**Background**

Small factories still move boxes of parts between work cells by hand cart. We want an indoor delivery robot with a shelf rack. Staff load it and choose a station on the robot itself, and it drives there alone over a mapped floor. We plan 300 a year.

**Goals**

- Carry 50 kg on three levels: 25 kg on the lowest, 15 kg on the middle one and 10 kg on the top one.
- Travel at 0.7 m/s on level floor, and work an 8 hour shift on one charge.
- Turn round in an aisle 800 mm wide.
- Keep the lowest level at or below 450 mm, and the top of the rack at or below 1.2 m.
- Detect people and obstacles over at least 200 degrees ahead, and also things lower down or overhanging in its path.

**Constraints**

- Floors have ramps of 5 degrees, taken at reduced speed, and sills of 5 mm, taken on the run.
- It must stop within 0.3 m, also downhill, on any floor with a friction of 0.4 or better.
- If power fails it must stop and hold, on a ramp too. One person must then be able to roll it away.
- Emergency stopping by hand must not depend on software.
- Empty mass is at most 55 kg, so that two people can lift it.
- It works in dry rooms; IP20 is enough.
- It must use the chargers already on site: 29.2 V, 5 A, with a three-pin GX16 cable plug. Their docks have two sprung contacts, 42 mm apart, which reach from 20 to 35 mm above the floor.
- The aim for factory cost is 4,000 US dollars each, with tooling spread over the first year.

## Design

**What the ramp and the load ask**

1. **Load case.** My mass budget is 40 kg, but the pieces add up to about 45.5 kg. I therefore size for 96 kg loaded.
   - The ramp pulls with 96 × 9.81 × sin 5° = 82 N. Starting at 0.3 m/s² adds 29 N and rolling resistance of 2% adds 19 N, so the drive must give 130 N.
   - I estimate the centre of mass at 0.27 m up when empty and 0.5 m when loaded.

**Turning in 800 mm**

2. **Drive wheels on the middle line.** Two opposed wheels turn the robot about its centre. The deck is 530 mm square with 45 mm corners, so it sweeps 2 × (220√2 + 45) = 712 mm. With the axle 150 mm further back, the front corners would sweep 951 mm.

3. **Four castors carry the frame.** They are 60 mm twin-wheel castors, 234 mm apart across and 324 mm along. Rigid drive wheels would hang 162 × tan 5° / 2 = 7 mm off the floor at the foot of a ramp. Mine move 8 mm down and 10 mm up.

**Keeping the tyres on the floor**

4. **Vertical slides.** A swing arm is the usual alternative. With a 100 mm arm pivoted at axle height, a 71 N braking force would change the tyre load by 71 × 70 / 100 = 50 N. A vertical slide avoids this.
   - Each carrier runs on two hardened 12 mm posts with four ball bushes.
   - Two springs of 51 N and about 38 N of wheel and carrier weight press each tyre down with 140 N.
   - At full rise this becomes 208 N, and each bush takes 208 × 72 / (2 × 44.5) = 168 N. Hard braking brings that to about 220 N, against a rating of 410 N.

5. **Hub motors.** Each wheel needs 130 × 0.07 / 2 = 4.6 N m. The motor gives 5 N m rated and 12 N m peak, and 573 degrees a second is 0.7 m/s on a 140 mm tyre. A geared motor lying inboard would have to share the 56 mm between computer and driver with their leads.

6. **Brakes that close without power.** Two brakes of 4 to 5 N m hold at least 8 / 0.07 = 114 N against the ramp's 82 N. Each has a latching release lever whose tip stands in the open gap above the base, where a hand reaches it.

**Seeing past its own structure**

7. **An open gap for the scanner.** A scanner on the rack would miss low boxes, and one inside the base would need a slot round half the wall. I leave a gap from 238 to 285 mm above the floor, bridged by four 45 mm pillars on a 260 mm square. With the scanner at the front edge, the pillars leave about 232 degrees free.

8. **One scanner only.** The cost aim speaks against a second. A depth camera looks ahead for low and overhanging things, and a switching rubber edge covers the front half. When pressed, it blocks forward drive by wire.

**Carrying goods without getting top-heavy**

9. **Clamped columns.** Uprights, pillars and deck posts stand in line, drawn together by four M8 × 160 bolts. Undoing these bolts and one plug behind the button panel frees deck and rack as one.

10. **Aluminium rack.** Posts and rails are 30 × 30 × 2 mm tube, about 6.1 m in all, or 3.7 kg. Steel would weigh 10.7 kg, with the extra 7 kg high up. The shelves are 2 mm sheet, and 150 N spread over one makes it sag about 2 mm.

11. **Steadiness.** Two brakes of 6 N m would pull with 12 / 0.07 = 171 N and tip the loaded robot forward with 171 × 0.5 = 86 N m. With the load centred, the rear castors lift at (942 − 280) × 0.14 = 93 N m. That margin would be thin: a load set about 15 mm forward would use it up, and the wheel springs must then take up the lean. So the brakes give between 4 and 5 N m a wheel, and the driver's braking is set to the same; whether the brakes keep within that, new and worn, must be checked with their maker. The least is 8 / 0.07 = 114 N, as much as a floor with a friction of 0.4 takes. The most is 10 / 0.07 = 143 N, which tips with 71 N m and lets the load sit (93 − 71) / 490 = 0.04 m forward. Brakes and driver acting together would double that pull, as far as the tyres grip. So the driver's stop input must free the motors and leave a wired stop to the brakes alone.

**Power, stops and moving leads**

12. **Battery.** A 25.6 V, 22 Ah lithium iron phosphate pack suits the site's chargers. It gives 563 Wh, or 9.4 hours at 60 W. It slides out through a rear hatch, with the fuses behind the same opening.

13. **Two wired stop loops.** Each passes a contact of all three red buttons. With those on the keypad and the deck's rear alone, a person in front would have only the sensors and the rubber edge, so the third sits in the deck's front. Its head stands only 2 mm behind the front of the rubber edge, so a wall that presses the edge may press the button too; the robot then cannot back off until someone releases it. So its well must be made deeper, by at least the edge's give. One loop feeds the contactor coil, the other the brakes and the driver's stop input.

14. **Leads.** Each 7 mm motor lead runs in a loop of 28 mm bend radius, four diameters, which takes up the wheel's travel. The leads of the rear light, the side ports and the deck are clipped clear of the tyres. The keypad's lead runs inside a rack corner, and the front button's lead in two grips along the deck floor.

**Made without moulds**

A mould for a 530 mm shell, at perhaps 40,000 dollars, would add 133 dollars to each of the first 300 robots. So the shapes follow cutting, bending and turning:

- **Base wall:** 1 mm steel, laser cut, rolled in two halves and welded to flat rings and lugs. Two halves slide on from front and rear.
- **Floor plate:** 3 mm steel. One stepped opening on each side lets a whole motor drop out.
- **Deck and battery tray:** laser-cut and bent aluminium. The skirt is one strip with four rolled corners, and a window in front with the button's well welded behind it.
- **Columns:** turned from drawn bar, with spigots that locate the stack.
- **Wheel carriers:** milled from bar. Both bush seats are bored in one set-up, so that they stay parallel.
- **Rack and subframe:** sawn tube, TIG welded in jigs. Wide screw holes take up the scatter between them.
- **Bought:** motors with brakes, castors, bushes, battery, driver, computer, sensors, switches and connectors.

**Built from the floor up, serviced from below and behind**

1. Screw castor seats and dock contacts to the floor plate. Add posts, carriers and springs.
2. Fit the electronics, then the battery tray with control board and camera.
3. Fit the upper plate with scanner and side ports. It places the uprights, which are then tightened.
4. Put in castors and motors from below.
5. Slide on both wall halves.
6. Fit the front button into the deck. Stack pillars, deck and subframe, and bolt them down. Add deck top, rack and keypad.
7. Slide in the battery, fit fuses and hatch, and test.

A motor is changed from below by one plug and four screws.

**Check against the brief**

- **50 kg on three levels:** met by calculation with the load centred. Even if two castors carry it all, each bears (942 − 280) / 2 = 331 N of its 490 N. A hard stop with the load off centre is to be tested.
- **0.7 m/s:** met.
- **8 hours:** not shown, as the mean of 60 W is a guess. The pack allows 563 / 8 = 70 W. Computer, camera, scanner, lights, contactor and brakes take 15 + 2 + 4 + 8 + 3 + 6 = 38 W, and level rolling 19 × 0.7 = 13 W; losses, ramps and the pack's ageing must be worked out.
- **Turning in 800 mm:** met, 712 mm.
- **Level heights:** met, 395 mm for the lowest level and 1,040 mm for the rack top.
- **200 degrees ahead:** met, about 232. Detection of low and overhanging things is to be tested. The camera sees an edge as high as the rack's top only from (1,040 − 135) / tan 29° = 1,630 mm away, so after a turn on the spot a nearer one is missed; a higher or second camera must be worked out.
- **5 degree ramp:** met where friction is about 0.5 or more. A loaded start needs 130 / 280 = 0.46 on the ramp, and slightly more at its foot, where the springs press less. At a friction of 0.4 the tyres grip with 112 N against 101 N of slope and rolling resistance, so the loaded robot barely starts uphill; that is to be tested. If it fails, the wheel springs must be stronger, at some cost to steadiness.
- **5 mm sills on the run:** to be tested. From rest I expect only about 3 mm.
- **Stopping in 0.3 m:** at a friction of 0.4, met by calculation on the level, with 0.24 m from 0.7 m/s and 40 ms for the brakes to close. Downhill from 0.4 m/s it would take about 0.22 m if the castors' rolling resistance of 2% helps, but 0.32 m without it. The map marks the ramps, and the computer therefore takes the robot down them at 0.3 m/s. That gives 0.33² / (2 × 0.31) + 0.01 = 0.19 m without that help, so it is met by calculation there too, and is to be tested.
- **Holding without power:** met where friction is at least 82 / 280 = 0.29. The brakes hold 114 N or more against the ramp's 82 N.
- **Rolling it away by hand:** provided by the levers; the hand force is to be tested.
- **Stops without software:** met.
- **55 kg:** met at about 45.5 kg, though above my own budget; to be weighed.
- **IP20:** missed. The floor plate is open round wheels and castors: beside each motor plug the gap is (54 − 18) / 2 = 18 mm, and a 12.5 mm ball must not enter. Removable covers must close these openings.
- **Chargers:** met for the plug, which the left side port takes. The strips lie 42 mm apart, 27 mm above the floor. Sprung contacts that reach up to 35 mm would run against a blunt insulator, so it starts with a slope that presses them down from 35 to 27 mm over a length of 15 mm. Docking is to be tested. The contacts first graze the rubber edge, whose underside is also 35 mm up; that they do not trip it must be checked.
- **4,000 dollars:** not costed. Sheet work without moulds, bought drives and a single scanner serve it, but the price of a safety-rated scanner puts it at risk. A priced parts list must settle it before release.

Two more needs are still missed:

- Nothing looks backward, so the robot reverses only a short way, to back off an obstacle or out of the dock. It does so at a creep of 0.1 m/s, from which it stops on the level in 0.1² / (2 × 1.17) + 0.1 × 0.04 = 0.008 m. A rubber edge across the rear half, reaching out past the keypad, must also stop it by wire; that it stops within the edge's give is to be tested. On the round base it would leave the deck's rear corners bare, and a straight one must still turn within 800 mm. Its shape, its carrier and a reverse limit input on the driver have to be worked out.
- The scanner is not specified as a safety device. A safety-rated one that stops the drive by wire must replace it; its fit in the gap and its price have to be worked out.

One weak spot is left to a test. Empty, a hard stop on a grippy floor gives up to 143 × 0.27 = 39 N m. The rear castors lift below 30 N m, and the wheel springs then take up the lean. I estimate that it tips only beyond about 60 N m, which must be tested.

The model that follows has neither the rear edge nor the safety-rated scanner, nor the floor covers, the deeper front well and a view of near overhangs. I hold back its release until all are in it.

design.py (build123d, millimetres) builds the pieces and their assembly, and ends with product, the parts list, where each made piece names the folder of its shop programs. Its other words: bodies: what moves as one, the first standing still; joins: how the copies of a body hold; joints: a tree, each at 0 in the pose drawn; holds_by: the pair that keeps a setting, or hand, or load; stops: copies that meet at the end of a range; rolls: how it runs on the floor; springs: their two ends; cables: drawn only; order: each copy with the way it comes from, and how far; show: about six seconds of the product at work; along: threaded on before the wire is fixed; carries: the load of its use; yearly: how many are made in a year; spec: the ratings, loads, sizes and flows of such a product; drives: what moves each axis; tools: tool points with their payload. Part 1 of 4:

FILE: design.py
"""Indoor delivery robot: a round base on four castors and two sprung, braked hub motors, a scanner gap, a square deck and a shelf rack with a keypad.
It drives toward +y, bumper first; the keypad and the hatch face -y."""
import math

from build123d import *


# ---------------------------------------------------------------- sizes
SKIN, SHEET, PLATE = 1, 2, 3  # sheet thicknesses
CLEAR = {3: 3.4, 4: 4.5, 5: 5.5, 6: 6.6, 8: 9, 10: 10.5}  # clearance holes
PITCH = {3: 0.5, 4: 0.7, 5: 0.8, 6: 1, 8: 1.25, 10: 1.5}  # coarse threads
CLINCH = {3: 4.2, 4: 5.4, 5: 6.4}  # holes for self-clinching nuts and standoffs
BREAK = 0.5  # lead-in chamfer
EDGE, SKIN_EDGE = 0.3, 0.2  # break of the cut edges that a hand meets, on plate and on the drum's skin

# Heights above the floor
WIDTH = 530
DRUM_Z, DRUM_TOP = 35, 238
TUB_Z = 285
DECK_Z = DRUM_Z + 360
SHELF_LEVELS = (DECK_Z + 325, DECK_Z + 645)
FLOOR_TOP = DRUM_Z + PLATE
UPPER_Z, UPPER_T, UPPER_R = 228, 4, 232
UPPER_TOP = UPPER_Z + UPPER_T

# Drum; angles run from the middle of a half
DRUM_R = WIDTH / 2
DRUM_IN = DRUM_R - SKIN
RING_R = 220
SEAM = 0.5
LIGHT_Z, LIGHT_H, LIGHT_T, LIGHT_BRIDGE, LIGHT_END = 86, 10, 1.5, 10, 4
LED_H, LED_T, LED_ANGLE = 16, 4, 88
HATCH_Z, HATCH_W, HATCH_H, HATCH_R, HATCH_GAP, HATCH_EDGE = 152, 248, 98, 6, 0.8, 9
FRAME_LAP, FRAME_LEDGE, FRAME_SILL = 7, 16, 3  # hatch frame: behind the drum, and behind the sides and the long edges of the hatch
NOTCH_W, NOTCH_H = 24, 9
PORT_Z, PORT_D, PORT_BORE, PORT_DEEP, PORT_FLOOR = 205, 52, 41, 6, 1
STRAP_W, STRAP_H, STRAP_T, SEAM_SCREW_Z, SEAM_SCREW_OFF = 44, 24, 4, 52, 11
LUG_W, LUG_R, LUG_ANGLES = 20, 208, (-67.5, -22.5, 22.5, 67.5)
BUMPER_H, BUMPER_T, BUMPER_LEAD_Z = 12, 10, 43
FLOOR_R = DRUM_IN - 0.3

# Drive wheels: 5.5 inch hub motors, each with a spring-applied brake on its inner side
WHEEL_D, WHEEL_W, WHEEL_X = 140, 45, 195
AXLE_Z = WHEEL_D / 2
HUB_D, HUB_W, HUB_WALL = 112, 52, 4
STATOR_D, STATOR_W, STATOR_TEETH, MAGNET_T = 95, 24, 27, 3.5
AXLE_D, AXLE_FLATS, AXLE_BORE, AXLE_END = 16, 14, 8, 103
MOTOR_SOCKET, MOTOR_FLANGE, MOTOR_PLUG = (14, 8), 2, (18, 20)  # on the end of the axle
MOTOR_OUTLET, MOTOR_OUTLET_BACK, MOTOR_OUTLET_LEAN = (9, 16), 14, 45  # the motor lead leaves the plug's side, up and to the rear
HUB_BEARING = (17, 30, 7)  # 6903
BRAKE_D, BRAKE_W, BRAKE_AIR, DISC_D, DISC_T = 90, 17, 0.5, 80, 2
RELEASE_D, RELEASE_T, RELEASE_PLAY, RELEASE_TURN, RELEASE_PIN, RELEASE_TAB = 52, 3, 0.2, 15, (19, 4), 72  # the brake's hand release
RELEASE_Z = -HUB_W / 2 - BRAKE_AIR - BRAKE_W - RELEASE_PLAY - RELEASE_T
LEVER_W, LEVER_ENDS, LEVER_SCREWS, LEVER_SLOT_W, LEVER_SLOT_Y = 20, (42, 185), (50, 64), 9, (-60, 13)  # its tip stands in the scanner gap
LEVER_X = WHEEL_X + RELEASE_Z - PLATE / 2
WELL_X = WHEEL_X + HUB_W / 2 + 3
WHEEL_WAYS = ((70, 54), (147, 96), (166, 148))  # one opening in the floor plate, through which the motor drops out: from x, and width, for plug and axle, brake, wheel

# Castors; each hangs from a seat on the floor plate
CASTOR_X, CASTOR_Y = 117, 162
CASTOR_D, CASTOR_W, CASTOR_TREAD, CASTOR_TRAIL = 60, 54, 18.5, 22
CASTOR_H, CASTOR_STEM, CASTOR_STEM_L, CASTOR_COLLAR, CASTOR_PIN, CASTOR_HOLE = 70, 10, 15, 3, 8, 119
SEAT_T, SEAT_SPAN, SEAT_FOOT, SEAT_IN, SEAT_OUT, SEAT_SCREWS = 4, 121, 30, 45, 26, (47, 160)
SEAT_FLOAT, WELD_NUT, WELD_PILOT = 11, (17, 8), 12.5  # the upright floats on its screw until the upper plate is on
SEAT_TOP = CASTOR_H + SEAT_T

# Wheel suspension: the frame stands on its four castors; each drive wheel slides on two posts, and two springs press it on the floor
DROOP, BUMP = 8, 10  # the tyres keep to the floor at the foot and the head of a ramp of 5 degrees
GUIDE_D, GUIDE_PITCH, GUIDE_TAP, CLIP_GROOVE, CLIP_SLOT = 12, 82, 12, 11.5, 1.1  # h6 shaft, groove for DIN 471
BUSH_D, BUSH_L, BUSH_PLAY, BUSH_RINGS, BUSH_LIP = 21, 30, 0.04, (23, 1.3, 20), (18, 3)  # LM12UU, in H7 bores
BUSH_SPACER, GUIDE_PLAY = (20, 1.5, 14.5), 0.5
STOP_WASHER_D, STOP_WASHER_T, STOP_WASHER_GRIP = 22, 3, 0.5  # rubber, stretched over the post
CARRIER_X, CARRIER_W, CARRIER_L, CARRIER_H, CARRIER_R = 123, 36, 112, 78, 12
CARRIER_Z = FLOOR_TOP + STOP_WASHER_T + DROOP
CARRIER_TOP = CARRIER_Z + CARRIER_H
BRIDGE_L, BRIDGE_TOP, BRIDGE_TAP = 52, 110, 16  # a deep bridge keeps the towers parallel when the cap is tightened
AXLE_SLOT, CLAMP_GAP = AXLE_D + 0.1, 1
HEAD_Z = AXLE_Z - AXLE_FLATS / 2 + CLAMP_GAP
CAP_W, CAP_L, CAP_T, CAP_SCREWS = 36, 48, 12, (20, 30)
SPRING_D, SPRING_WIRE, SPRING_COILS, SPRING_FREE, SPRING_L = 28, 2.5, 7, 85, 70  # 3.4 N/mm, 51 N as fitted
SPRING_SEAT_D, SPRING_SEAT_T, SPRING_PILOT = 30, 4, 22
SPRING_SEAT_H = SPRING_SEAT_T + (SPRING_L - BUMP - STOP_WASHER_T) / 2
SPRING_Z = CARRIER_TOP + SPRING_SEAT_T
CLIP_Z = SPRING_Z + SPRING_L + SPRING_SEAT_T

# Columns from the castor seats to the subframe
PILLAR_PITCH, PILLAR_D = 260, 45
COLUMN_D, SPIGOT_D, SPIGOT_PLAY, SPIGOT_L, SOCKET_L, UPPER_PLAY = 30, 16, 0.2, 3, 4, 0.6
UPRIGHT_TAPS = (20, 26)  # depth of M8, below and above
HARNESS_AT, GROMMET_HOLE, GROMMET_BORE, GROMMET_D, GROMMET_LIP = (-162, -102), 25, 21, 28, 2  # cable bushes that pass a GX16 plug

# Battery and electronics
BATTERY, BATTERY_Y, BATTERY_Z = (150, 236, 82), -150, 107  # y of its face; it slides in through the hatch
BATTERY_EAR_Z, BATTERY_EARS, HANDLE, HANDLE_Z = 134, (200, 22), (96, 24, 10), 170
POWER_PLUG, POWER_PLUG_IN, POWER_PLUG_GRIP, POWER_PLUG_PINS = (21, 28, 10.5), 8, 0.05, 11  # XT90
TRAY_SPAN, TRAY_FLANGE, TRAY_END, TRAY_TAB = 152, 24, 224, (18, 25)
TRAY_X, TRAY_POST_Y, TRAY_POST, TRAY_GROMMETS = 91, 100, 80, (70, 104)
TRAY_Z, FLANGE_Z = BATTERY_Z - SHEET, FLOOR_TOP + TRAY_POST
THIN_D, P_CLIP_W, P_CLIP_T, P_CLIP_REACH, P_CLIP_END, P_CLIP_HOLE = 4, 10, 1.2, 8, 5, 4.4  # reach: from the lead's skin to the screw
LIGHT_LANE, LIGHT_CLIPS_Y = 82.5, (75, 0, -75)  # the lead of the hatch half's light runs along the tray's flange
PORT_LANE, PORT_CLIP_Y, POWER_CLIP, DECK_LANE = 175, 58, (60, 88), -90  # the leads of the side ports and the deck run under the upper plate
CAMERA, CAMERA_Y, CAMERA_Z, CAMERA_SCREWS, CAMERA_LIP, CAMERA_WINDOW = (90, 25, 25), 232, 135, 45, (70, 40), (80, 20)
EAR_T = 2
COMPUTER_Y, COMPUTER, COMPUTER_SCREWS, COMPUTER_PLUGS = -72, (124, 110, 45), (138, 60), 28
DRIVER_Y, DRIVER, DRIVER_SCREWS, TERMINALS, MOTOR_PLUGS = 88, (124, 97, 31), (138, 40), (52, 12, 14), 96
FUSE_Y, FUSE_BODY, FUSE_SCREWS, FUSE_PITCH, FUSE_BACK, FUSE_STUDS = -222, (60, 44, 20), 74, 16, 7, (48, 13)
FUSE, FUSE_GRIP, FUSE_IN = (5.1, 19.1, 18.8), 0.05, 9  # blade fuse, ISO 8820-3
CONTACTOR_AT, CONTACTOR, CONTACTOR_SCREWS, CONTACTOR_STUDS = (113, 77), (46, 30, 34), 60, 24
RESISTOR_Y, RESISTOR, RESISTOR_SCREWS, RESISTOR_LUGS = 8, (27, 14, 15), (18.3, 19.8), 48
SPEAKER_AT, SPEAKER_D, SPEAKER_H, SPEAKER_SCREWS = (0, 40), 52, 28, 66
ANTENNA_AT, ANTENNA_D, ANTENNA_H, ANTENNA_STEM = (0, 150), 46, 13, 13
SCANNER_Y, SCANNER_Z, SCANNER_W, SCANNER_H, HOOD_D, HOOD_H, SCANNER_SCREWS = 218, 190, 60, 44, 50, 44, 40
SCANNER_FOOT, SCANNER_HANGERS, HANGER_Y = 22, (94, 16), 202
BRACKET_W, BRACKET_FOOT, BRACKET_H, BRACKET_HOLE_Z, BRACKET_SCREWS = 36, 54, 40, UPPER_Z - PORT_Z, (45, 20)
PANEL_HOLE = 16.2  # GX16 sockets and 16 mm buttons
DOCK_Y, DOCK, DOCK_SCREWS, DOCK_WINDOW = 218, (88, 60, 7), 46, (58, 32)
DOCK_NOSE = (76, 27, 42)  # the slope that presses the dock's contacts down: its width, and its low and high end from the insulator's middle
STRIP, STRIP_PITCH, STRIP_SUNK, STRIP_SCREWS, STRIP_R = (28, 50, 5), 42, 4, 20, 4
STRIP_Z = DRUM_Z - DOCK[2] + STRIP_SUNK - STRIP[2]
RING_WAY, RING_T, RING_REACH, RING_H, LOCK_WASHER = (22, 10), 0.8, 7, 12, (7.6, 4.1, 0.9)  # the ring terminal lies on the strip itself
BOARD_T = 1.6
CONTROL_Y, CONTROL, CONTROL_SCREWS, CONTROL_POST = 172, (140, 100), (130, 90), 8
CONTROL_Z = BATTERY_Z + CONTROL_POST
CONTROL_PLUGS = {"supply": (-62, -22), "socket": (-62, 4), "dock": (-62, 24), "power button": (-46, -41), "computer": (-18, -42), "driver": (20, -42), "deck": (44, -42),
                 "coil": (63, -27), "brake right": (63, -13), "brake left": (63, 2), "light rear": (63, 16), "light lead": (63, 28), "scanner": (-32, 43), "bumper": (48, 43)}

# Deck
DECK_R, DECK_GAP = 45, 1
DECK_UNDER = DECK_Z - PLATE
SKIRT_H = DECK_UNDER - DECK_GAP - TUB_Z
PANEL_W, PANEL_SCREWS = 200, (188, 70)
PANEL_STRAP, PANEL_LAP = 26, 14
RECESS_W, RECESS_H, RECESS_DEEP, RECESS_Z = 100, 52, 15, 339
STOP_LANE, STOP_GRIPS_Y = 100, (0, 100)  # the front stop button's lead runs along the deck floor
CABLE_NOTCH_X, CABLE_NOTCH = -110, 10
COVER_HOLE, COVER_D, COVER_H, COVER_DEEP, COVER_BARB = 16, 20, 1.5, 9, 0.4  # plugs over the tie bolts
BEAM_H, BEAM_ACCESS, BEAM_MITRE = 20, 18, 22.5  # subframe tube; the mitres keep its corners 8 clear of the skirt's
BEAM_Z = DECK_UNDER - BEAM_H
PLUG_X, PLUG_Y, LINE_AT = -25, (-200, -158), (-206, -200)  # sockets behind the button panel; where the keypad's lead enters the deck
RIVET_NUT_HOLE, RIVET_NUT_HEAD, FOOT_HOLE = 9, 12, 8  # the wide holes take up the scatter of two weldments
BUFFER_W, BUFFER_PITCH = 19, 150

# Rack
RACK, TUBE, WALL, TUBE_R = 500, 30, 2, 2
POST_PITCH, RAIL_L = RACK - TUBE, RACK - 2 * TUBE
POST_L = SHELF_LEVELS[1] - DECK_Z - SHEET
LEDGE, SHELF_SUNK, SHELF_PLAY = (400, 15, 3), 23, 1
GUSSET, GUSSET_TIP, GUSSET_HOLES = 58, 7, (23, 43)
RIVET_HOLE = 5.1  # takes a 4.8 blind rivet after powder coating
FOOT_WASHER = (18, 6.4, 1.6)
LINE_D, SHELF_NOTCH, GRIP_H, RAIL_GRIPS, RAIL_GRIP_DOWN, POST_GRIPS = 6, 24, 6, (-125, -170), 11.5, (610, 520)  # the keypad's lead runs inside the rack's corner

# Keypad: u across, v up the face from its middle, w out of the face
KEYPAD_W, KEYPAD_H, KEYPAD_LEAN, KEYPAD_EDGE = 192, 137, 15, (-294, 727)
CASE_T, BACK_T, BACK_R, BACK_LIFT = 1.5, 3, 4, 2  # the back's foot lies clear of the rail's corner
KEY_PITCH, KEY_ROWS = 32.5, (-41, -3.5, 34)
KEYS = [(k * KEY_PITCH, v) for v in KEY_ROWS[:2] for k in range(-2, 3)] + [(-2 * KEY_PITCH, KEY_ROWS[2])]
KEY_HEAD, KEY_BUTTON, KEY_TRAVEL = 19.5, 13, 2
KEY_DEEP, KEY_WAY, KEY_PLUG, SWITCH_TABS = 14, 12, 12, (8, 5)  # each key's lead passes the board to a plug beside it
LAMP_AT, LAMP_D = (-35, KEY_ROWS[2]), 10
DISPLAY_AT, DISPLAY, DIGIT, DIGIT_PITCH, DISPLAY_ROWS, PIN_PITCH = (6, KEY_ROWS[2]), (52, 33), (9, 17), 13, 15.24, 2.54
STOP_AT, STOP_HOLE, STOP_HEAD, STOP_HEX, STOP_RISE, STOP_TRAVEL, STOP_DEEP = (63, KEY_ROWS[2]), 22.3, 40, 42, 23, 4, 22
STOP_KEY, STOP_KEY_TO = 3.2, 24.1  # the notch against turning of IEC 60947-5-1
STUD_L, SPACER_L, PIN_HOLE, PIN_L = 16, 16, 1.2, 3.5
KEYPAD_STUDS = [(u, v) for v in (-38, 58) for u in (-86, 86)]
KEYPAD_BOARD, STOP_WAY = (184, 128), 34
KEYPAD_BOARD_W = CASE_T + STUD_L + BOARD_T
KEYPAD_BACK_W = KEYPAD_BOARD_W + SPACER_L
KEYPAD_D = KEYPAD_BACK_W + BACK_T
SERVICE_V, SERVICE, SOUND_AT, SOUND_D = 15, (13, 8), (34, 23), 6  # openings in the left side
KEYPAD_PLUGS = {"line": (-16, -22), "stop": (48, 9)}
KEYPAD_RIVETS, KEYPAD_RIVET_DOWN, KEYPAD_HOOK = 38, 11, 21

UP, DOWN, CORNER = (Align.CENTER, Align.CENTER, Align.MIN), (Align.CENTER, Align.CENTER, Align.MAX), (Align.MIN, Align.MIN)
FLIP = Rot(180, 0, 0)


# ---------------------------------------------------------------- places
def grid(dx, dy, x=0, y=0):
    return [(x + i * dx / 2, y + j * dy / 2) for j in ((-1, 1) if dy else (0,)) for i in ((-1, 1) if dx else (0,))]


def at(points, z, turn=Location()):
    return [Pos(x, y, z) * turn for x, y in points]


def spots(places):
    return [(p.position.X, p.position.Y) for p in places]


def arc(length):
    """The angle that a length covers on the drum."""
    return math.degrees(length / DRUM_R)


def on_drum(angle, z):
    """A place on the drum's skin, z pointing out."""
    return Rot(0, 0, angle) * Pos(0, -DRUM_R, z) * Rot(90, 0, 0)


HALVES = [Rot(0, 0, 0), Rot(0, 0, 180)]  # right and left side; keypad and bumper half
QUARTERS = [Rot(0, 0, 90 * k) for k in range(4)]
PILLARS = grid(PILLAR_PITCH, PILLAR_PITCH)
CASTORS = grid(2 * CASTOR_X, 2 * CASTOR_Y)
SEATS = [Pos(x, y) * Rot(0, 0, math.degrees(math.atan2(y, x))) for x, y in CASTORS]
SEAT_HOLES = grid(*SEAT_SCREWS, (SEAT_OUT - SEAT_IN) / 2)
SEAT_BOLTS = spots(s * Pos(*h) for s in SEATS for h in SEAT_HOLES)
CARRIERS = [Pos(CARRIER_X, 0), Pos(-CARRIER_X, 0)]  # right and left
GUIDE_HOLES = grid(0, GUIDE_PITCH)
GUIDES = spots(c * Pos(*h) for c in CARRIERS for h in GUIDE_HOLES)
LEVER_HOLES = [(-r, 0) for r in LEVER_SCREWS]
LUGS = [h * Rot(0, 0, a) for h in HALVES for a in LUG_ANGLES]
LUG_BOLTS = spots(lug * Pos(0, -LUG_R) for lug in LUGS)
SEAM_ANGLES = (arc(SEAM_SCREW_OFF) - 90, 90 - arc(SEAM_SCREW_OFF))
HATCH_BOLTS = [on_drum(arc(s), z) for s, z in grid(HATCH_W - 2 * HATCH_EDGE, HATCH_H - 2 * HATCH_EDGE, 0, HATCH_Z)]
PORTS = [h * Pos(DRUM_R - PORT_DEEP, 0, PORT_Z) * Rot(0, 90, 0) for h in HALVES]
BRACKET_HOLES = grid(0, BRACKET_SCREWS[1], -BRACKET_SCREWS[0])
PORT_BRACKETS = [h * Pos(DRUM_R - PORT_DEEP, 0, UPPER_Z) * FLIP for h in HALVES]
PORT_BOLTS = spots(b * Pos(*h) for b in PORT_BRACKETS for h in BRACKET_HOLES)
PLUG_BRACKETS = [Pos(PLUG_X, y, TUB_Z + SHEET) * Rot(0, 0, 180) for y in PLUG_Y]  # for the keypad's lead and the base's
PLUG_BOLTS = spots(b * Pos(*h) for b in PLUG_BRACKETS for h in BRACKET_HOLES)
PLUGS = [b * Pos(-SHEET, 0, BRACKET_HOLE_Z) * Rot(0, 90, 0) for b in PLUG_BRACKETS]
HANGER_BOLTS = grid(*SCANNER_HANGERS, 0, HANGER_Y)
TRAY_POSTS, TRAY_WAYS = grid(2 * TRAY_X, 2 * TRAY_POST_Y), grid(TRAY_GROMMETS[0], 0, 0, TRAY_GROMMETS[1])
TRAY_CLIPS = at([(LIGHT_LANE, y) for y in LIGHT_CLIPS_Y], FLANGE_Z + SHEET)
POWER_CLIPS = [Pos(*POWER_CLIP, UPPER_Z) * QUARTERS[1] * FLIP, Pos(PORT_LANE, PORT_CLIP_Y, UPPER_Z) * HALVES[1] * FLIP]
THICK_CLIPS = at([(-PORT_LANE, PORT_CLIP_Y), (DECK_LANE, 0)], UPPER_Z, FLIP)
TRAY_CLIP_BOLTS, POWER_CLIP_BOLTS, THICK_CLIP_BOLTS = ([p * Pos(d / 2 + P_CLIP_REACH, 0, 2 * P_CLIP_T) for p in places]
                                                       for places, d in ((TRAY_CLIPS, THIN_D), (POWER_CLIPS, THIN_D), (THICK_CLIPS, LINE_D)))
BATTERY_BOLTS = [Location((x, BATTERY_Y, BATTERY_EAR_Z), (90, 0, 0)) for x in (-TRAY_X, TRAY_X)]
CAMERA_BOLTS = [Location((x, CAMERA_Y - SHEET, CAMERA_Z), (90, 0, 0)) for x, _ in grid(CAMERA_SCREWS, 0)]
CONTROL_BOLTS = grid(*CONTROL_SCREWS, 0, CONTROL_Y)
UNIT_BOLTS = grid(*COMPUTER_SCREWS, 0, COMPUTER_Y) + grid(*DRIVER_SCREWS, 0, DRIVER_Y) + grid(CONTACTOR_SCREWS, 0, *CONTACTOR_AT) + grid(FUSE_SCREWS, 0, 0, FUSE_Y)
FUSES = [(k * FUSE_PITCH, -FUSE_BACK) for k in (1, 0, -1)]
SPEAKER_BOLTS, RESISTOR_BOLTS = grid(SPEAKER_SCREWS, 0, *SPEAKER_AT), grid(*RESISTOR_SCREWS, 0, RESISTOR_Y)[::3]
DOCK_BOLTS = grid(0, DOCK_SCREWS, 0, DOCK_Y)
CORNER_XY = -POST_PITCH / 2
POSTS = [q * Pos(CORNER_XY, CORNER_XY, DECK_Z) for q in QUARTERS]
GUSSETS = [p * Rot(0, 0, a) * Pos(TUBE / 2, 0) for p in POSTS for a in (0, 90)]
FOOT_BOLTS = spots(g * Pos(s, 0) for g in GUSSETS for s in GUSSET_HOLES)
RAILS = [q * Pos(0, -POST_PITCH / 2, z - TUBE / 2) for z in SHELF_LEVELS for q in QUARTERS]
KEYPAD = Pos(0, *KEYPAD_EDGE) * Rot(90 - KEYPAD_LEAN, 0, 0) * Pos(0, KEYPAD_H / 2)
KEYPAD_FOOT = Pos(0, -POST_PITCH / 2, SHELF_LEVELS[0])
KEYPAD_RIVET_X = [k * KEYPAD_RIVETS for k in range(-2, 3)]
PANEL = Pos(0, -WIDTH / 2, TUB_Z + SKIRT_H / 2) * Rot(90, 0, 0)
PANEL_BOLTS = [PANEL * Pos(*p) for p in grid(*PANEL_SCREWS)]
DECK_STOP = Pos(0, RECESS_DEEP - WIDTH / 2, RECESS_Z) * Rot(90, 0, 0)
DECK_STOPS = [h * DECK_STOP for h in HALVES]  # rear and front
KEYPAD_STOP = KEYPAD * Pos(*STOP_AT)
DISPLAY_PINS = [((k - 2.5) * PIN_PITCH, s * DISPLAY_ROWS / 2) for s in (-1, 1) for k in range(6)]


# ---------------------------------------------------------------- shared features
def folded(points, t, radius=0):
    """The section of a bent sheet. The points follow one face, the metal lies to the left of the way; the inner radius is one thickness, unless given."""
    radius = radius or t
    face = [Vector(p) for p in points]
    left = [Vector(0, 0, 1).cross(b - a).normalized() for a, b in zip(face, face[1:])]
    other = [p + (a + b) * t / (1 + a.dot(b)) for p, a, b in zip(face, left[:1] + left, left + left[-1:])]
    with BuildSketch() as section:
        with BuildLine():
            Polyline(*face, *other[::-1], close=True)
        make_face()
        for p, q, a, b in zip(face[1:], other[1:], left, left[1:]):
            outer, inner = (p, q) if a.cross(b).Z > 0 else (q, p)
            fillet(section.vertices().sort_by_distance(outer)[0], radius + t)
            fillet(section.vertices().sort_by_distance(inner)[0], radius)
    return section.sketch


def hat(span, height, foot, t):
    """A hat section standing on its feet: span and height inside, feet measured from the inside."""
    a = span / 2
    return folded([(-a - foot, 0), (-a, 0), (-a, height), (a, height), (a, 0), (a + foot, 0)], t)


def pan(w, d, h, t):
    """A folded box, open toward -z, its outer face on z = 0, with reliefs and lapped corners."""
    with BuildPart() as box:
        for span, across, turn, lap in ((w, d, 0, 0), (d, w, 90, t + 0.4)):
            section = folded([(span / 2, -h), (span / 2, 0), (-span / 2, 0), (-span / 2, -h)], t)
            extrude(Rot(0, 0, turn) * (Plane.XZ * section), amount=across / 2 - 2.5 * t, both=True)
            with Locations(Location((0, 0, -2.5 * t), (0, 0, turn))):
                with GridLocations(span - t, 0, 2, 1):
                    Box(t, across - 2 * lap, h - 2.5 * t, align=DOWN)
    return box.part


def curved(r0, r1, a0, a1, z0, z1, corner=0):
    """A piece of a ring about the drum's axis, from angle a0 to a1."""
    with BuildPart() as patch:
        with BuildSketch(Plane.XZ.rotated((0, 0, a0 - 90))):
            with Locations((r0, z0)):
                Rectangle(r1 - r0, z1 - z0, align=CORNER)
        revolve(axis=Axis.Z, revolution_arc=a1 - a0)
        if corner:
            fillet(patch.edges().filter_by(GeomType.LINE).filter_by(Axis.Z, reverse=True), corner)
    return patch.part


def hatch_shape(r0, r1, wider, higher):
    a, h = arc(HATCH_W / 2 + wider), HATCH_H / 2 + higher
    return curved(r0, r1, -a, a, HATCH_Z - h, HATCH_Z + h, max(HATCH_R + wider, 3))


def holes(points, d):
    """Round holes in the sketch that is open."""
    with Locations(*points):
        Circle(d / 2, mode=Mode.SUBTRACT)


def drilled(places, d, depth=20):
    """Holes through a wall of the part that is open, along z of each place."""
    with Locations(*places):
        Cylinder(d / 2, depth, mode=Mode.SUBTRACT)


def rims(part, d):
    return part.edges().filter_by(GeomType.CIRCLE).filter_by(lambda e: abs(e.radius - d / 2) < 0.005)


def cut_edges(part):
    """The outline and the openings of a flat or rolled sheet, on both faces; screw holes and the like are left out."""
    skins = part.faces().sort_by(SortBy.AREA)[-2:]
    return ShapeList(edge for skin in skins for wire in skin.wires() if wire.length > math.pi * GROMMET_D for edge in wire.edges())


def break_edges(edges, size):
    """Chamfers edges of the part that is open. With a size of 0 it stays as the laser cuts it."""
    if size:
        chamfer(edges, size)


def tube_section(w, h):
    with BuildSketch() as section:
        RectangleRounded(w, h, TUBE_R)
        Rectangle(w - 2 * WALL, h - 2 * WALL, mode=Mode.SUBTRACT)
    return section.sketch


# ---------------------------------------------------------------- base frame
def make_floor_plate(edge=EDGE):
    with BuildPart() as plate:
        with BuildSketch() as outline:
            Circle(FLOOR_R)
            with Locations(*HALVES):
                for x, wide in WHEEL_WAYS:
                    with Locations((x, 0)):
                        Rectangle(WELL_X - x, wide, align=(Align.MIN, Align.CENTER), mode=Mode.SUBTRACT)
            fillet([v for v in outline.vertices() if math.hypot(v.X, v.Y) < FLOOR_R - 1], 5)
            holes(CASTORS, CASTOR_HOLE)
            with Locations((0, DOCK_Y)):
                RectangleRounded(*DOCK_WINDOW, 5, mode=Mode.SUBTRACT)
            holes(SEAT_BOLTS + GUIDES + TRAY_POSTS, CLEAR[6])
            holes(UNIT_BOLTS, 4)
            holes(RESISTOR_BOLTS + DOCK_BOLTS, 3)
        extrude(amount=PLATE)
        break_edges(cut_edges(plate), edge)
    return plate.part


def make_seam_strap():
    with BuildPart() as strap:
        add(curved(DRUM_IN - STRAP_T, DRUM_IN, -arc(STRAP_W / 2), arc(STRAP_W / 2), FLOOR_TOP, FLOOR_TOP + STRAP_H))
        drilled([on_drum(s * arc(SEAM_SCREW_OFF), SEAM_SCREW_Z) for s in (-1, 1)], 4)
    return strap.part


def make_castor_seat():
    """Stands on z = 0, the castor's axis on z, +x away from the robot's middle. It has a hole for the upright on either side."""
    upright = (SEATS[-1].inverse() * Pos(*PILLARS[-1])).position
    with BuildPart() as seat:
        extrude(Plane.YZ.offset(-SEAT_IN) * hat(SEAT_SPAN, CASTOR_H - FLOOR_TOP, SEAT_FOOT, SEAT_T), amount=SEAT_IN + SEAT_OUT, dir=(1, 0, 0))
        with BuildSketch():
            Circle(WELD_PILOT / 2 + 0.1)
            with Locations(*grid(0, 2 * upright.Y, upright.X)):
                Circle(SEAT_FLOAT / 2)
            with Locations(*SEAT_HOLES):
                Circle(CLEAR[6] / 2)
        extrude(amount=CASTOR_H, mode=Mode.SUBTRACT)
    return seat.part


def column(d, length, foot, head):
    """A turned column. With a foot it has a socket below and a hole for the tie bolt; head is the plate that its spigot passes."""
    with BuildPart() as part:
        Cylinder(d / 2, length, align=UP)
        if head:
            Cylinder((SPIGOT_D - SPIGOT_PLAY) / 2, length + head + SPIGOT_L, align=UP)
            chamfer(part.edges().sort_by(Axis.Z)[-1], BREAK)
        if foot:
            Cylinder(SPIGOT_D / 2, SOCKET_L, align=UP, mode=Mode.SUBTRACT)
            chamfer(rims(part, SPIGOT_D).sort_by(Axis.Z)[0], BREAK)
            Hole(CLEAR[8] / 2)
        chamfer(rims(part, d), BREAK)
    return part.part


def make_upright():
    with BuildPart() as upright:
        add(column(COLUMN_D, UPPER_Z - SEAT_TOP, foot=False, head=UPPER_T))
        Cylinder(4, UPRIGHT_TAPS[0], align=UP, mode=Mode.SUBTRACT)
        with Locations((0, 0, UPPER_TOP + SPIGOT_L - SEAT_TOP)):
            Hole(4, UPRIGHT_TAPS[1])
    return upright.part


def make_pillar():
    return column(PILLAR_D, TUB_Z - UPPER_TOP, foot=True, head=SHEET)


def make_deck_post():
    return column(COLUMN_D, BEAM_Z - TUB_Z - SHEET, foot=True, head=0)


def make_upper_plate():
    with BuildPart() as plate:
        with BuildSketch():
            Circle(UPPER_R)
            with Locations((0, SCANNER_Y)):
                RectangleRounded(SCANNER_W + 4, SCANNER_W + 4, 5, mode=Mode.SUBTRACT)
            with Locations(*[h * Pos(LEVER_X, sum(LEVER_SLOT_Y) / 2) for h in HALVES]):
                RectangleRounded(LEVER_SLOT_W, LEVER_SLOT_Y[1] - LEVER_SLOT_Y[0], 2, mode=Mode.SUBTRACT)
            with Locations(SPEAKER_AT):  # sound slots
                with GridLocations(9, 0, 4, 1):
                    SlotOverall(32, 4.5, rotation=90, mode=Mode.SUBTRACT)
            holes(PILLARS, SPIGOT_D + UPPER_PLAY)
            holes([HARNESS_AT], GROMMET_HOLE)
            holes([ANTENNA_AT], CLEAR[10])
            holes(LUG_BOLTS + GUIDES, CLEAR[6])
            holes(PORT_BOLTS + HANGER_BOLTS, CLEAR[5])
            holes(spots(POWER_CLIP_BOLTS + THICK_CLIP_BOLTS), 4)
            holes(SPEAKER_BOLTS, 3)
        extrude(amount=UPPER_T)
    return plate.part


# ---------------------------------------------------------------- wheel suspension
def make_wheel_carrier():
    """At its height above the floor, the axle over the origin: two towers for the ball bushes, and between them a bridge for the axle."""
    with BuildPart() as carrier:
        with BuildSketch(Plane.XY.offset(CARRIER_Z)):
            RectangleRounded(CARRIER_W, CARRIER_L, CARRIER_R)
            holes(GUIDE_HOLES, BUSH_LIP[0])
        extrude(amount=CARRIER_H)
        with Locations(*at(GUIDE_HOLES, CARRIER_TOP)):
            Hole(BUSH_D / 2, CARRIER_H - BUSH_LIP[1])
        chamfer(rims(carrier, BUSH_D).group_by(Axis.Z)[-1], BREAK)
        with Locations((0, 0, BRIDGE_TOP)):
            Box(CARRIER_W, BRIDGE_L, CARRIER_H, align=UP, mode=Mode.SUBTRACT)
        with Locations((0, 0, HEAD_Z)):
            Box(CARRIER_W, BRIDGE_L, CARRIER_H, align=DOWN, mode=Mode.SUBTRACT)
            Box(CARRIER_W, AXLE_SLOT, AXLE_FLATS - CLAMP_GAP, align=UP, mode=Mode.SUBTRACT)  # the axle stands proud, so that the cap squeezes it
            with GridLocations(*CAP_SCREWS, 2, 2):
                Cylinder(3, BRIDGE_TAP, align=UP, mode=Mode.SUBTRACT)
    return carrier.part


def make_guide_post():
    """Stands between floor plate and upper plate; its circlip takes the spring's thrust."""
    length = UPPER_Z - FLOOR_TOP
    with BuildPart() as post:
        Cylinder(GUIDE_D / 2, length, align=UP)
        chamfer(post.edges().filter_by(GeomType.CIRCLE), BREAK)
        with BuildSketch(Plane.XZ):
            with Locations((CLIP_GROOVE / 2, CLIP_Z - FLOOR_TOP)):
                Rectangle(1, CLIP_SLOT, align=CORNER)
        revolve(axis=Axis.Z, mode=Mode.SUBTRACT)
        Cylinder(3, GUIDE_TAP, align=UP, mode=Mode.SUBTRACT)
        with Locations((0, 0, length)):
            Hole(3, GUIDE_TAP)
    return post.part


def make_spring_seat():
    """Its pilot guides the spring, and ends the wheel's rise on the stop washer; the lower seat also shuts the bushes in."""
    with BuildPart() as seat:
        Cylinder(SPRING_PILOT / 2, SPRING_SEAT_H, align=UP)
        chamfer(seat.edges().sort_by(Axis.Z)[-1], 2 * BREAK)
        Cylinder(SPRING_SEAT_D / 2, SPRING_SEAT_T, align=UP)
        Hole((GUIDE_D + GUIDE_PLAY) / 2)
    return seat.part


def make_release_lever():
    """About the wheel's axle, reaching along -x."""
    with BuildPart() as lever:
        with BuildSketch():
            with Locations((-sum(LEVER_ENDS) / 2, 0)):
                RectangleRounded(LEVER_ENDS[1] - LEVER_ENDS[0], LEVER_W, 6)
            holes(LEVER_HOLES, CLEAR[4])
        extrude(amount=PLATE)
    return lever.part


def make_axle_cap():
    with BuildPart() as cap:
        with BuildSketch():
            RectangleRounded(CAP_W, CAP_L, 4)
            holes(grid(*CAP_SCREWS), CLEAR[6])
        extrude(amount=CAP_T)
    return cap.part


def ring(d, bore, length):
    with BuildPart() as part:
        Cylinder(d / 2, length, align=UP)
        Hole(bore / 2)
    return part.part


def make_stop_washer():
    return ring(STOP_WASHER_D, GUIDE_D - STOP_WASHER_GRIP, STOP_WASHER_T)


def make_bush_spacer():
    d, wall, length = BUSH_SPACER
    return ring(d, d - 2 * wall, length)


def make_wheel_spring():
    return ring(SPRING_D, SPRING_D - 2 * SPRING_WIRE, SPRING_L)


def make_ball_bush():
    span, groove, root = BUSH_RINGS
    with BuildPart() as bush:
        Cylinder(BUSH_D / 2, BUSH_L, align=UP)
        chamfer(bush.edges().filter_by(GeomType.CIRCLE), 0.4)
        with BuildSketch(Plane.XZ):
            with Locations(*grid(0, span - groove, BUSH_D / 2, BUSH_L / 2)):
                Rectangle(BUSH_D - root, groove)
        revolve(axis=Axis.Z, mode=Mode.SUBTRACT)
        Hole((GUIDE_D + BUSH_PLAY) / 2)
    return bush.part


# ---------------------------------------------------------------- hub motor, bought: about the wheel's middle, z outward
def make_hub_stator():
    """Axle with its two flats, the way for the leads and their socket, and the toothed stator."""
    shoulder = CARRIER_X + CARRIER_W / 2 - WHEEL_X
    with BuildPart() as stator:
        with BuildSketch(Plane.XY.offset(AXLE_END - WHEEL_X)):
            Circle(AXLE_D / 2)
            Rectangle(AXLE_FLATS, AXLE_D, mode=Mode.INTERSECT)
        extrude(amount=shoulder + WHEEL_X - AXLE_END)
        with Locations((0, 0, shoulder)):
            Cylinder(HUB_BEARING[0] / 2, HUB_W / 2 - HUB_WALL - 1 - shoulder, align=UP)
            Cylinder(11, RELEASE_Z - RELEASE_PLAY - shoulder, align=UP)
        with Locations((0, 0, AXLE_END - WHEEL_X)):
            Cylinder(MOTOR_PLUG[0] / 2, MOTOR_FLANGE, align=DOWN)
            Cylinder(MOTOR_SOCKET[0] / 2, MOTOR_FLANGE + MOTOR_SOCKET[1], align=DOWN)
        Cylinder(10, HUB_W - 2 * (HUB_WALL + HUB_BEARING[2]))
        Cylinder(STATOR_D / 2 - 16, 6)
        with BuildSketch():
            Circle(STATOR_D / 2)
            Circle(STATOR_D / 2 - 17, mode=Mode.SUBTRACT)
            with PolarLocations(STATOR_D / 2 - 5, STATOR_TEETH):
                Rectangle(12, 4.5, mode=Mode.SUBTRACT)
        extrude(amount=STATOR_W / 2, both=True)
        with Locations((0, 0, -STATOR_W / 2)):
            Cylinder(AXLE_BORE / 2, WHEEL_X, align=DOWN, mode=Mode.SUBTRACT)
    return stator.part


def make_hub_winding():
    with BuildPart() as winding:
        with BuildSketch(Plane.XZ):
            with Locations(*grid(0, STATOR_W + 5, STATOR_D / 2 - 7)):
                RectangleRounded(9, 5, 2)
        revolve(axis=Axis.Z)
        with PolarLocations(STATOR_D / 2 - 6.5, STATOR_TEETH):
            Box(7, 4, STATOR_W + 4)
    return winding.part


def make_hub_encoder():
    """Hall sensors and encoder head on a ring board."""
    with BuildPart() as board:
        with Locations((0, 0, -3)):
            Cylinder(28, BOARD_T, align=DOWN)
            with PolarLocations(22, 3):
                Box(5, 7, 6, align=DOWN)
        Hole(10.5)
    return board.part


def make_hub_bearing():
    bore, outside, width = HUB_BEARING
    with BuildPart() as bearing:
        Cylinder(outside / 2, width)
        Hole(bore / 2)
        chamfer(bearing.edges().filter_by(GeomType.CIRCLE), 0.3)
    return bearing.part


def make_hub_shell():
    """The turning shell with its two side covers and bearing seats."""
    r, z, seat = HUB_D / 2, HUB_W / 2, HUB_BEARING[1] / 2 + 0.03
    inner, boss = z - HUB_WALL, z - HUB_WALL - HUB_BEARING[2]
    with BuildPart() as shell:
        with BuildSketch(Plane.XZ):
            with BuildLine():
                Polyline((0, z), (r - 14, z), (r, WHEEL_W / 2), (r, -WHEEL_W / 2), (r - 14, -z), (9, -z), (9, -inner - 0.2), (seat, -inner - 0.2), (seat, -boss), (seat + 4, -boss),
                         (seat + 6, -inner), (r - 14, -inner), (r - HUB_WALL, 4 - inner), (r - HUB_WALL, inner - 4), (r - 14, inner), (seat + 6, inner),
                         (seat + 4, boss), (seat, boss), (seat, inner + 0.2), (0, inner + 0.2), close=True)
            make_face()
        revolve(axis=Axis.Z)
        with Locations((0, 0, z - 2.5), (0, 0, 2.5 - z)):  # cover screws
            with PolarLocations(r - 8, 6):
                Cylinder(2.8, 4.5)
    return shell.part


def make_hub_magnets():
    with BuildPart() as magnets:
        Cylinder(HUB_D / 2 - HUB_WALL, STATOR_W + 2)
        Hole(HUB_D / 2 - HUB_WALL - MAGNET_T)
    return magnets.part


def make_hub_brake():
    """Magnet body, armature and counter plate, fast on the axle; drawn released."""
    with BuildPart() as brake:
        with Locations((0, 0, -HUB_W / 2 - BRAKE_AIR)):
            Cylinder(BRAKE_D / 2, BRAKE_W, align=DOWN)
            chamfer(brake.edges().sort_by(Axis.Z)[0], 1)
            Cylinder(HUB_BEARING[1] / 2 + BRAKE_AIR, 2 * DISC_T, align=DOWN, mode=Mode.SUBTRACT)
            with Locations((0, 0, -1.5 * DISC_T)):
                Cylinder(DISC_D / 2 + 1, DISC_T + BRAKE_AIR, mode=Mode.SUBTRACT)
        with Locations((RELEASE_PIN[0], 0, RELEASE_Z)):
            Cylinder(RELEASE_PIN[1] / 2, RELEASE_T + RELEASE_PLAY, align=UP)
        Hole(HUB_BEARING[0] / 2)
    return brake.part


def make_hub_release():
    """The brake's cam ring: a turn draws the armature off, latches, and opens a switch. Cams, detent and switch lie inside the brake"""
    with BuildPart() as release:
        with BuildSketch(Plane.XY.offset(RELEASE_Z)):
            Circle(RELEASE_D / 2)
            Rectangle(RELEASE_TAB, LEVER_W, align=(Align.MAX, Align.CENTER))
            Circle((HUB_BEARING[0] + RELEASE_PLAY) / 2, mode=Mode.SUBTRACT)
            SlotArc(CenterArc((0, 0), RELEASE_PIN[0], 0, -RELEASE_TURN), RELEASE_PIN[1] + 0.1, mode=Mode.SUBTRACT)
            holes(LEVER_HOLES, 4)
        extrude(amount=RELEASE_T)
    return release.part


def make_motor_plug():
    """Its front end lies on z = 0; the motor lead's outlet points along -x, and the brake lead leaves its back."""
    with BuildPart() as plug:
        Cylinder(MOTOR_PLUG[0] / 2, MOTOR_PLUG[1], align=DOWN)
        chamfer(plug.edges().sort_by(Axis.Z)[0], 1)
        Hole(MOTOR_SOCKET[0] / 2, MOTOR_SOCKET[1] + 1)
        with Locations(Location((0, 0, -MOTOR_OUTLET_BACK), (0, -90, 0))):
            Cylinder(MOTOR_OUTLET[0] / 2, MOTOR_OUTLET[1], align=UP)
    return plug.part


def make_hub_brake_disc():
    """The lined disc, on a collar of the turning shell."""
    with BuildPart() as disc:
        with Locations((0, 0, -HUB_W / 2)):
            Cylinder(HUB_BEARING[1] / 2, BRAKE_AIR + 2 * DISC_T, align=DOWN)
            with Locations((0, 0, -BRAKE_AIR - 1.5 * DISC_T)):
                Cylinder(DISC_D / 2, DISC_T)
        Hole(HUB_BEARING[0] / 2 + BRAKE_AIR)
    return disc.part


def make_tyre():
    with BuildPart() as tyre:
        Cylinder(WHEEL_D / 2, WHEEL_W)
        fillet(tyre.edges().filter_by(GeomType.CIRCLE), 8)
        Hole(HUB_D / 2)
        with PolarLocations(WHEEL_D / 2, 20, start_angle=9):  # tread
            with Locations((0, 0, -WHEEL_W / 2), (0, 0, WHEEL_W / 2)):
                Box(5, 2.5, 28, mode=Mode.SUBTRACT)
    return tyre.part


# ---------------------------------------------------------------- castor, bought: the collar seats on z = 0, the wheels trail toward +x
CASTOR_AXLE = Location((CASTOR_TRAIL, 0, CASTOR_D / 2 - CASTOR_H), (90, 0, 0))


def make_castor_stem():
    with BuildPart() as stem:
        Cylinder(CASTOR_STEM / 2, CASTOR_STEM_L, align=UP)
        chamfer(stem.edges().sort_by(Axis.Z)[-1], 1)
        with BuildSketch():
            RegularPolygon(8, 6, major_radius=False)
        extrude(amount=-CASTOR_COLLAR)
        Cylinder(CASTOR_PIN / 2, CASTOR_D / 2, align=DOWN)
    return stem.part


def make_castor_hood():
    gap = CASTOR_W - 2 * CASTOR_TREAD
    with BuildPart() as hood:
        with BuildSketch(Plane(CASTOR_AXLE)):
            Circle(CASTOR_D / 2 + 3)
            Rectangle(3 * CASTOR_D, 3 * CASTOR_D, rotation=35, align=(Align.CENTER, Align.MAX), mode=Mode.SUBTRACT)
        extrude(amount=CASTOR_W / 2 - 0.5, both=True)
        fillet(hood.edges().filter_by(GeomType.CIRCLE), 1.5)
        with Locations((0, 0, -CASTOR_COLLAR - 0.2)):
            Cylinder(gap / 2 + 1.5, CASTOR_D / 2, align=DOWN)
        with Locations(CASTOR_AXLE):
            Cylinder(18, gap)
            with Locations((0, 0, -(CASTOR_W + gap) / 4), (0, 0, (CASTOR_W + gap) / 4)):
                Cylinder(CASTOR_D / 2 + 1, CASTOR_TREAD, mode=Mode.SUBTRACT)
            Cylinder(3, CASTOR_W - 8)
        Cylinder(CASTOR_PIN / 2 + 0.1, CASTOR_D / 2 + 0.2, align=DOWN, mode=Mode.SUBTRACT)
    return hood.part


def make_castor_wheel():
    """About the middle of the axle, on its +z end."""
    with BuildPart() as wheel:
        with Locations((0, 0, CASTOR_W / 2)):
            Cylinder(CASTOR_D / 2, CASTOR_TREAD - 0.3, align=DOWN)
            fillet(wheel.edges().filter_by(GeomType.CIRCLE), 4)
            Cylinder(22, 1.5, align=DOWN, mode=Mode.SUBTRACT)
            Cylinder(7, 3, align=DOWN)
        Cylinder(3.1, CASTOR_W - 7.8, mode=Mode.SUBTRACT)
    return wheel.part


# ---------------------------------------------------------------- battery and electronics
def make_battery_tray():
    """A shallow channel on four standoffs, with two tabs for the battery's ears; its leading end carries the control board and the camera."""
    depth, tab_y, start = FLANGE_Z - TRAY_Z, BATTERY_Y + EAR_T, BATTERY_Y + EAR_T + 2.5 * SHEET
    with BuildPart() as tray:
        channel = Pos(0, FLANGE_Z + SHEET) * Rot(0, 0, 180) * hat(TRAY_SPAN, depth, TRAY_FLANGE, SHEET)
        extrude(Plane.XZ.offset(-start) * channel, amount=TRAY_END - start, dir=(0, 1, 0))
        tab = folded([(tab_y, FLANGE_Z + TRAY_TAB[1]), (tab_y, FLANGE_Z), (start, FLANGE_Z)], SHEET)
        for x in (-TRAY_X, TRAY_X):
            extrude(Plane.YZ.offset(x) * tab, amount=TRAY_TAB[0] / 2, both=True)
        lip = folded([(TRAY_END, TRAY_Z), (CAMERA_Y, TRAY_Z), (CAMERA_Y, TRAY_Z + CAMERA_LIP[1])], SHEET)
        extrude(Plane.YZ * lip, amount=CAMERA_LIP[0] / 2, both=True)
        drilled(at(TRAY_POSTS, FLANGE_Z), CLEAR[6])
        drilled(TRAY_CLIP_BOLTS, CLINCH[4])
        drilled(at(TRAY_WAYS, TRAY_Z), GROMMET_HOLE)
        drilled(at(CONTROL_BOLTS, TRAY_Z), CLINCH[3])
        drilled(BATTERY_BOLTS, CLINCH[5])
        drilled(CAMERA_BOLTS, CLEAR[3])
    return tray.part


def make_battery():
    """Stands on z = 0, its face on y = 0, with handle, ears and the socket of its plug."""
    ear_z = BATTERY_EAR_Z - BATTERY_Z
    with BuildPart() as battery:
        Box(*BATTERY, align=(Align.CENTER, Align.MIN, Align.MIN))
        fillet(battery.edges().filter_by(Axis.Y), 4)
        with BuildSketch(Plane.XZ):
            with Locations((0, ear_z)):
                RectangleRounded(*BATTERY_EARS, 4)
                holes(grid(2 * TRAY_X, 0), CLEAR[5])
        extrude(amount=-EAR_T)
        with BuildSketch(Plane.XY.offset(HANDLE_Z - BATTERY_Z)):
            RectangleRounded(HANDLE[0], 2 * HANDLE[1] + 8, 10)
            RectangleRounded(HANDLE[0] - 12, 2 * HANDLE[1], 6, mode=Mode.SUBTRACT)
        extrude(amount=HANDLE[2] / 2, both=True)
        with Locations((0, 0, ear_z)):
            Box(POWER_PLUG[0] - POWER_PLUG_GRIP, 2 * POWER_PLUG_IN, POWER_PLUG[2], mode=Mode.SUBTRACT)
    return battery.part


def make_battery_plug():
    """Its front end lies on y = 0."""
    with BuildPart() as plug:
        Box(*POWER_PLUG, align=(Align.CENTER, Align.MAX, Align.CENTER))
        fillet(plug.edges().filter_by(Axis.Y), 1.5)
    return plug.part


def make_depth_camera():
    """Its back lies on y = 0."""
    with BuildPart() as camera:
        with BuildSketch(Plane.XZ):
            SlotOverall(CAMERA[0], CAMERA[2])
        extrude(amount=-CAMERA[1])
        with BuildSketch(Plane.XZ.offset(-CAMERA[1])):  # two imagers and the projector
            with GridLocations(25, 0, 3, 1):
                Circle(4)
        extrude(amount=1, mode=Mode.SUBTRACT)
        with BuildSketch(Plane.XZ):
            with GridLocations(CAMERA_SCREWS, 0, 2, 1):
                Circle(1.5)
        extrude(amount=-6, mode=Mode.SUBTRACT)
    return camera.part


def eared(size, screws):
    """The case of a bought unit, on a base plate with screw holes."""
    with BuildPart() as case:
        Box(*size, align=UP)
        fillet(case.edges().filter_by(Axis.Z), 3)
        with BuildSketch():
            RectangleRounded(screws[0] + 12, screws[1] + 12, 3)
            holes(grid(*screws), CLEAR[4])
        extrude(amount=EAR_T)
    return case.part

def make_driver_terminals():
    """Insulating block for supply, bus and stop input, held behind the wall of the driver's case."""
    w, d, h = TERMINALS
    with BuildPart() as block:
        with Locations((0, DRIVER[1] / 2, DRIVER[2] / 2)):
            with Locations((0, d / 2 - 1)):
                Box(w, d + 2, h)
            with Locations((0, -5)):
                Box(w + 4, 6, h + 4)
    return block.part


def make_motor_driver():
    w, d, h = DRIVER
    with BuildPart() as driver:
        add(eared(DRIVER, DRIVER_SCREWS))
        with Locations((0, 0, h)):
            with GridLocations(0, 8, 1, 10):
                Box(w - 16, 4, 6, align=DOWN, mode=Mode.SUBTRACT)
        with Locations((0, d / 2, h / 2)):
            with GridLocations(MOTOR_PLUGS, 0, 2, 1):  # motor and encoder plugs
                Box(22, 16, 14)
        add(make_driver_terminals(), mode=Mode.SUBTRACT)
    return driver.part


def make_computer():
    w, d, h = COMPUTER
    with BuildPart() as computer:
        add(eared(COMPUTER, COMPUTER_SCREWS))
        with Locations((0, 0, h)):
            with GridLocations(7, 0, 16, 1):
                Box(4, d, 9, align=DOWN, mode=Mode.SUBTRACT)
        with Locations((0, -d / 2, h / 2)):  # RJ45, USB and screen sockets, behind the hatch
            for x, wide, high in ((-38, 14, 12), (-12, 13, 6), (10, 13, 6), (38, 15, 5)):
                with Locations((x, 0)):
                    Box(wide, 20, high, mode=Mode.SUBTRACT)
        with Locations((0, d / 2, COMPUTER_PLUGS)):  # plugs of supply, antenna, speaker, camera and scanner
            with GridLocations(70, 0, 2, 1):
                Box(34, 6, 12)
    return computer.part


def make_fuse_holder():
    """Three ways from the plus stud, and a bar from the minus stud."""
    with BuildPart() as holder:
        add(eared(FUSE_BODY, (FUSE_SCREWS, 0)))
        with Locations(*at(FUSES, FUSE_BODY[2])):
            Box(FUSE[0] - FUSE_GRIP, FUSE[1], FUSE_IN, align=DOWN, mode=Mode.SUBTRACT)
        with Locations(*at(grid(FUSE_STUDS[0], 0, 0, FUSE_STUDS[1]), FUSE_BODY[2])):
            Cylinder(4.5, 5, align=UP)
    return holder.part


def make_fuse():
    with BuildPart() as fuse:
        Box(*FUSE, align=UP)
        fillet(fuse.edges().group_by(Axis.Z)[-1], 1.5)
    return fuse.part


def make_contactor():
    with BuildPart() as contactor:
        add(eared(CONTACTOR, (CONTACTOR_SCREWS, 0)))
        with Locations((0, 0, CONTACTOR[2])):
            with GridLocations(CONTACTOR_STUDS, 0, 2, 1):
                Cylinder(5, 6, align=UP)
            Box(2, CONTACTOR[1], 7, align=UP)
    return contactor.part


def make_precharge_resistor():
    """A finned body on two feet, with a solder lug at each end."""
    length, wide, high = RESISTOR
    with BuildPart() as resistor:
        Box(*RESISTOR, align=UP)
        chamfer(resistor.edges().filter_by(Axis.X).group_by(Axis.Z)[-1], 3)
        with BuildSketch():
            with Locations(*grid(*RESISTOR_SCREWS)[::3]):
                RectangleRounded(length - RESISTOR_SCREWS[0], 8, 1)
                Circle(3.2 / 2, mode=Mode.SUBTRACT)
        extrude(amount=EAR_T)
        with Locations((0, 0, high / 2)):
            Box(RESISTOR_LUGS, 1, 4)
    return resistor.part


def make_speaker():
    """Its face lies on z = 0; it hangs under the slots of the upper plate."""
    with BuildPart() as speaker:
        with BuildSketch():
            Circle(SPEAKER_D / 2)
            SlotCenterToCenter(SPEAKER_SCREWS, 12)
            holes(grid(SPEAKER_SCREWS, 0), CLEAR[3])
        extrude(amount=EAR_T)
        Cone(SPEAKER_D / 2 - 1, 18, 18, align=UP)
        Cylinder(18, SPEAKER_H, align=UP)
        Cone(SPEAKER_D / 2 - 4, 8, 12, align=UP, mode=Mode.SUBTRACT)
    return speaker.part


def make_antenna():
    with BuildPart() as antenna:
        Cylinder(ANTENNA_D / 2, ANTENNA_H, align=UP)
        fillet(antenna.edges().sort_by(Axis.Z)[-1], 7)
        Cylinder(5, ANTENNA_STEM, align=DOWN)
    return antenna.part


def make_scanner_bracket():
    """Hangs under the upper plate, the scanner's axis on z."""
    with BuildPart() as bracket:
        section = hat(SCANNER_W + 6, UPPER_Z - SCANNER_Z, SCANNER_FOOT, SHEET)
        extrude(Plane.XZ * Rot(0, 0, 180) * section, amount=SCANNER_W / 2 + 2, both=True)
        with BuildSketch():
            with Locations(*grid(*SCANNER_HANGERS, 0, HANGER_Y - SCANNER_Y)):
                Circle(CLINCH[4] / 2)
            with GridLocations(SCANNER_SCREWS, SCANNER_SCREWS, 2, 2):
                Circle(CLEAR[4] / 2)
        extrude(amount=-SCANNER_W, mode=Mode.SUBTRACT)
    return bracket.part


def make_scanner():
    with BuildPart() as scanner:
        Box(SCANNER_W, SCANNER_W, SCANNER_H, align=UP)
        fillet(scanner.edges().filter_by(Axis.Z), 6)
        with Locations(*[Location((x, -SCANNER_W / 2, 15), (90, 0, 0)) for x in (-12, 12)]):  # M12 plugs for supply and Ethernet
            Cylinder(6, 10, align=UP)
        with GridLocations(SCANNER_SCREWS, SCANNER_SCREWS, 2, 2):
            Cylinder(2, 8, align=UP, mode=Mode.SUBTRACT)
    return scanner.part


def make_scanner_window():
    with BuildPart() as window:
        Cone(HOOD_D / 2, HOOD_D / 2 - 3, HOOD_H, align=UP)
        fillet(window.edges().sort_by(Axis.Z)[-1], 4)
    return window.part


def make_socket_bracket():
    """Carries a side port or a socket in the deck; its foot lies on z = 0, its face on x = 0."""
    with BuildPart() as bracket:
        extrude(Plane.XZ * folded([(-BRACKET_FOOT, 0), (0, 0), (0, BRACKET_H)], SHEET), amount=BRACKET_W / 2, both=True)
        drilled([Location((0, 0, BRACKET_HOLE_Z), (0, 90, 0))], PANEL_HOLE)
        drilled(BRACKET_HOLES, CLINCH[4])
    return bracket.part


def make_dock_insulator():
    """Lies under the floor plate, with a pocket for each strip and a window for its terminal."""
    with BuildPart() as insulator:
        with BuildSketch():
            RectangleRounded(*DOCK[:2], 6)
            holes(grid(0, DOCK_SCREWS) + grid(STRIP_PITCH, STRIP_SCREWS), CLEAR[3])
            with GridLocations(STRIP_PITCH, 0, 2, 1):
                SlotOverall(*RING_WAY, mode=Mode.SUBTRACT)
        extrude(amount=DOCK[2])
        proud, start, (wide, low, high) = STRIP[2] - STRIP_SUNK, STRIP[1] / 2 + 0.2, DOCK_NOSE
        with BuildSketch(Plane.YZ):  # its low end is level with the strips
            Polygon((start, -proud), (low, -proud), (high, DOCK[2]), (start, DOCK[2]), align=None)
        extrude(amount=wide / 2, both=True)
        with BuildSketch(Plane.XY.offset(-proud)):
            with GridLocations(STRIP_PITCH, 0, 2, 1):
                RectangleRounded(STRIP[0] + 0.4, STRIP[1] + 0.4, STRIP_R)
            with GridLocations(0, DOCK_SCREWS, 1, 2):
                Circle(3.5)
        extrude(amount=STRIP_SUNK + proud, mode=Mode.SUBTRACT)
    return insulator.part


def make_dock_strip():
    with BuildPart() as strip:
        with BuildSketch():
            RectangleRounded(*STRIP[:2], STRIP_R)
            holes(grid(0, STRIP_SCREWS), 3)
            holes([(0, 0)], 4)
        extrude(amount=STRIP[2])
    return strip.part


def make_ring_terminal():
    """Its palm lies on z = 0; the barrel stands up on +x."""
    with BuildPart() as terminal:
        with BuildSketch():
            Circle(4)
            Rectangle(RING_REACH + 1, 4, align=(Align.MIN, Align.CENTER))
            holes([(0, 0)], 4.3)
        extrude(amount=RING_T)
        with Locations((RING_REACH, 0)):
            Cylinder(2.1, RING_H, align=UP)
    return terminal.part


def make_control_board():
    with BuildPart() as board:
        with BuildSketch():
            RectangleRounded(*CONTROL, 3)
            holes(grid(*CONTROL_SCREWS), 3.2)
        extrude(amount=BOARD_T)
    return board.part


# ---------------------------------------------------------------- drum: about its axis, at its height above the floor, facing -y
LIGHT_SLOT = (arc(LIGHT_BRIDGE / 2), 90 - arc(LIGHT_END))
BAND_ANGLE = (LIGHT_SLOT[1] - LIGHT_SLOT[0]) / 2 - arc(0.6)
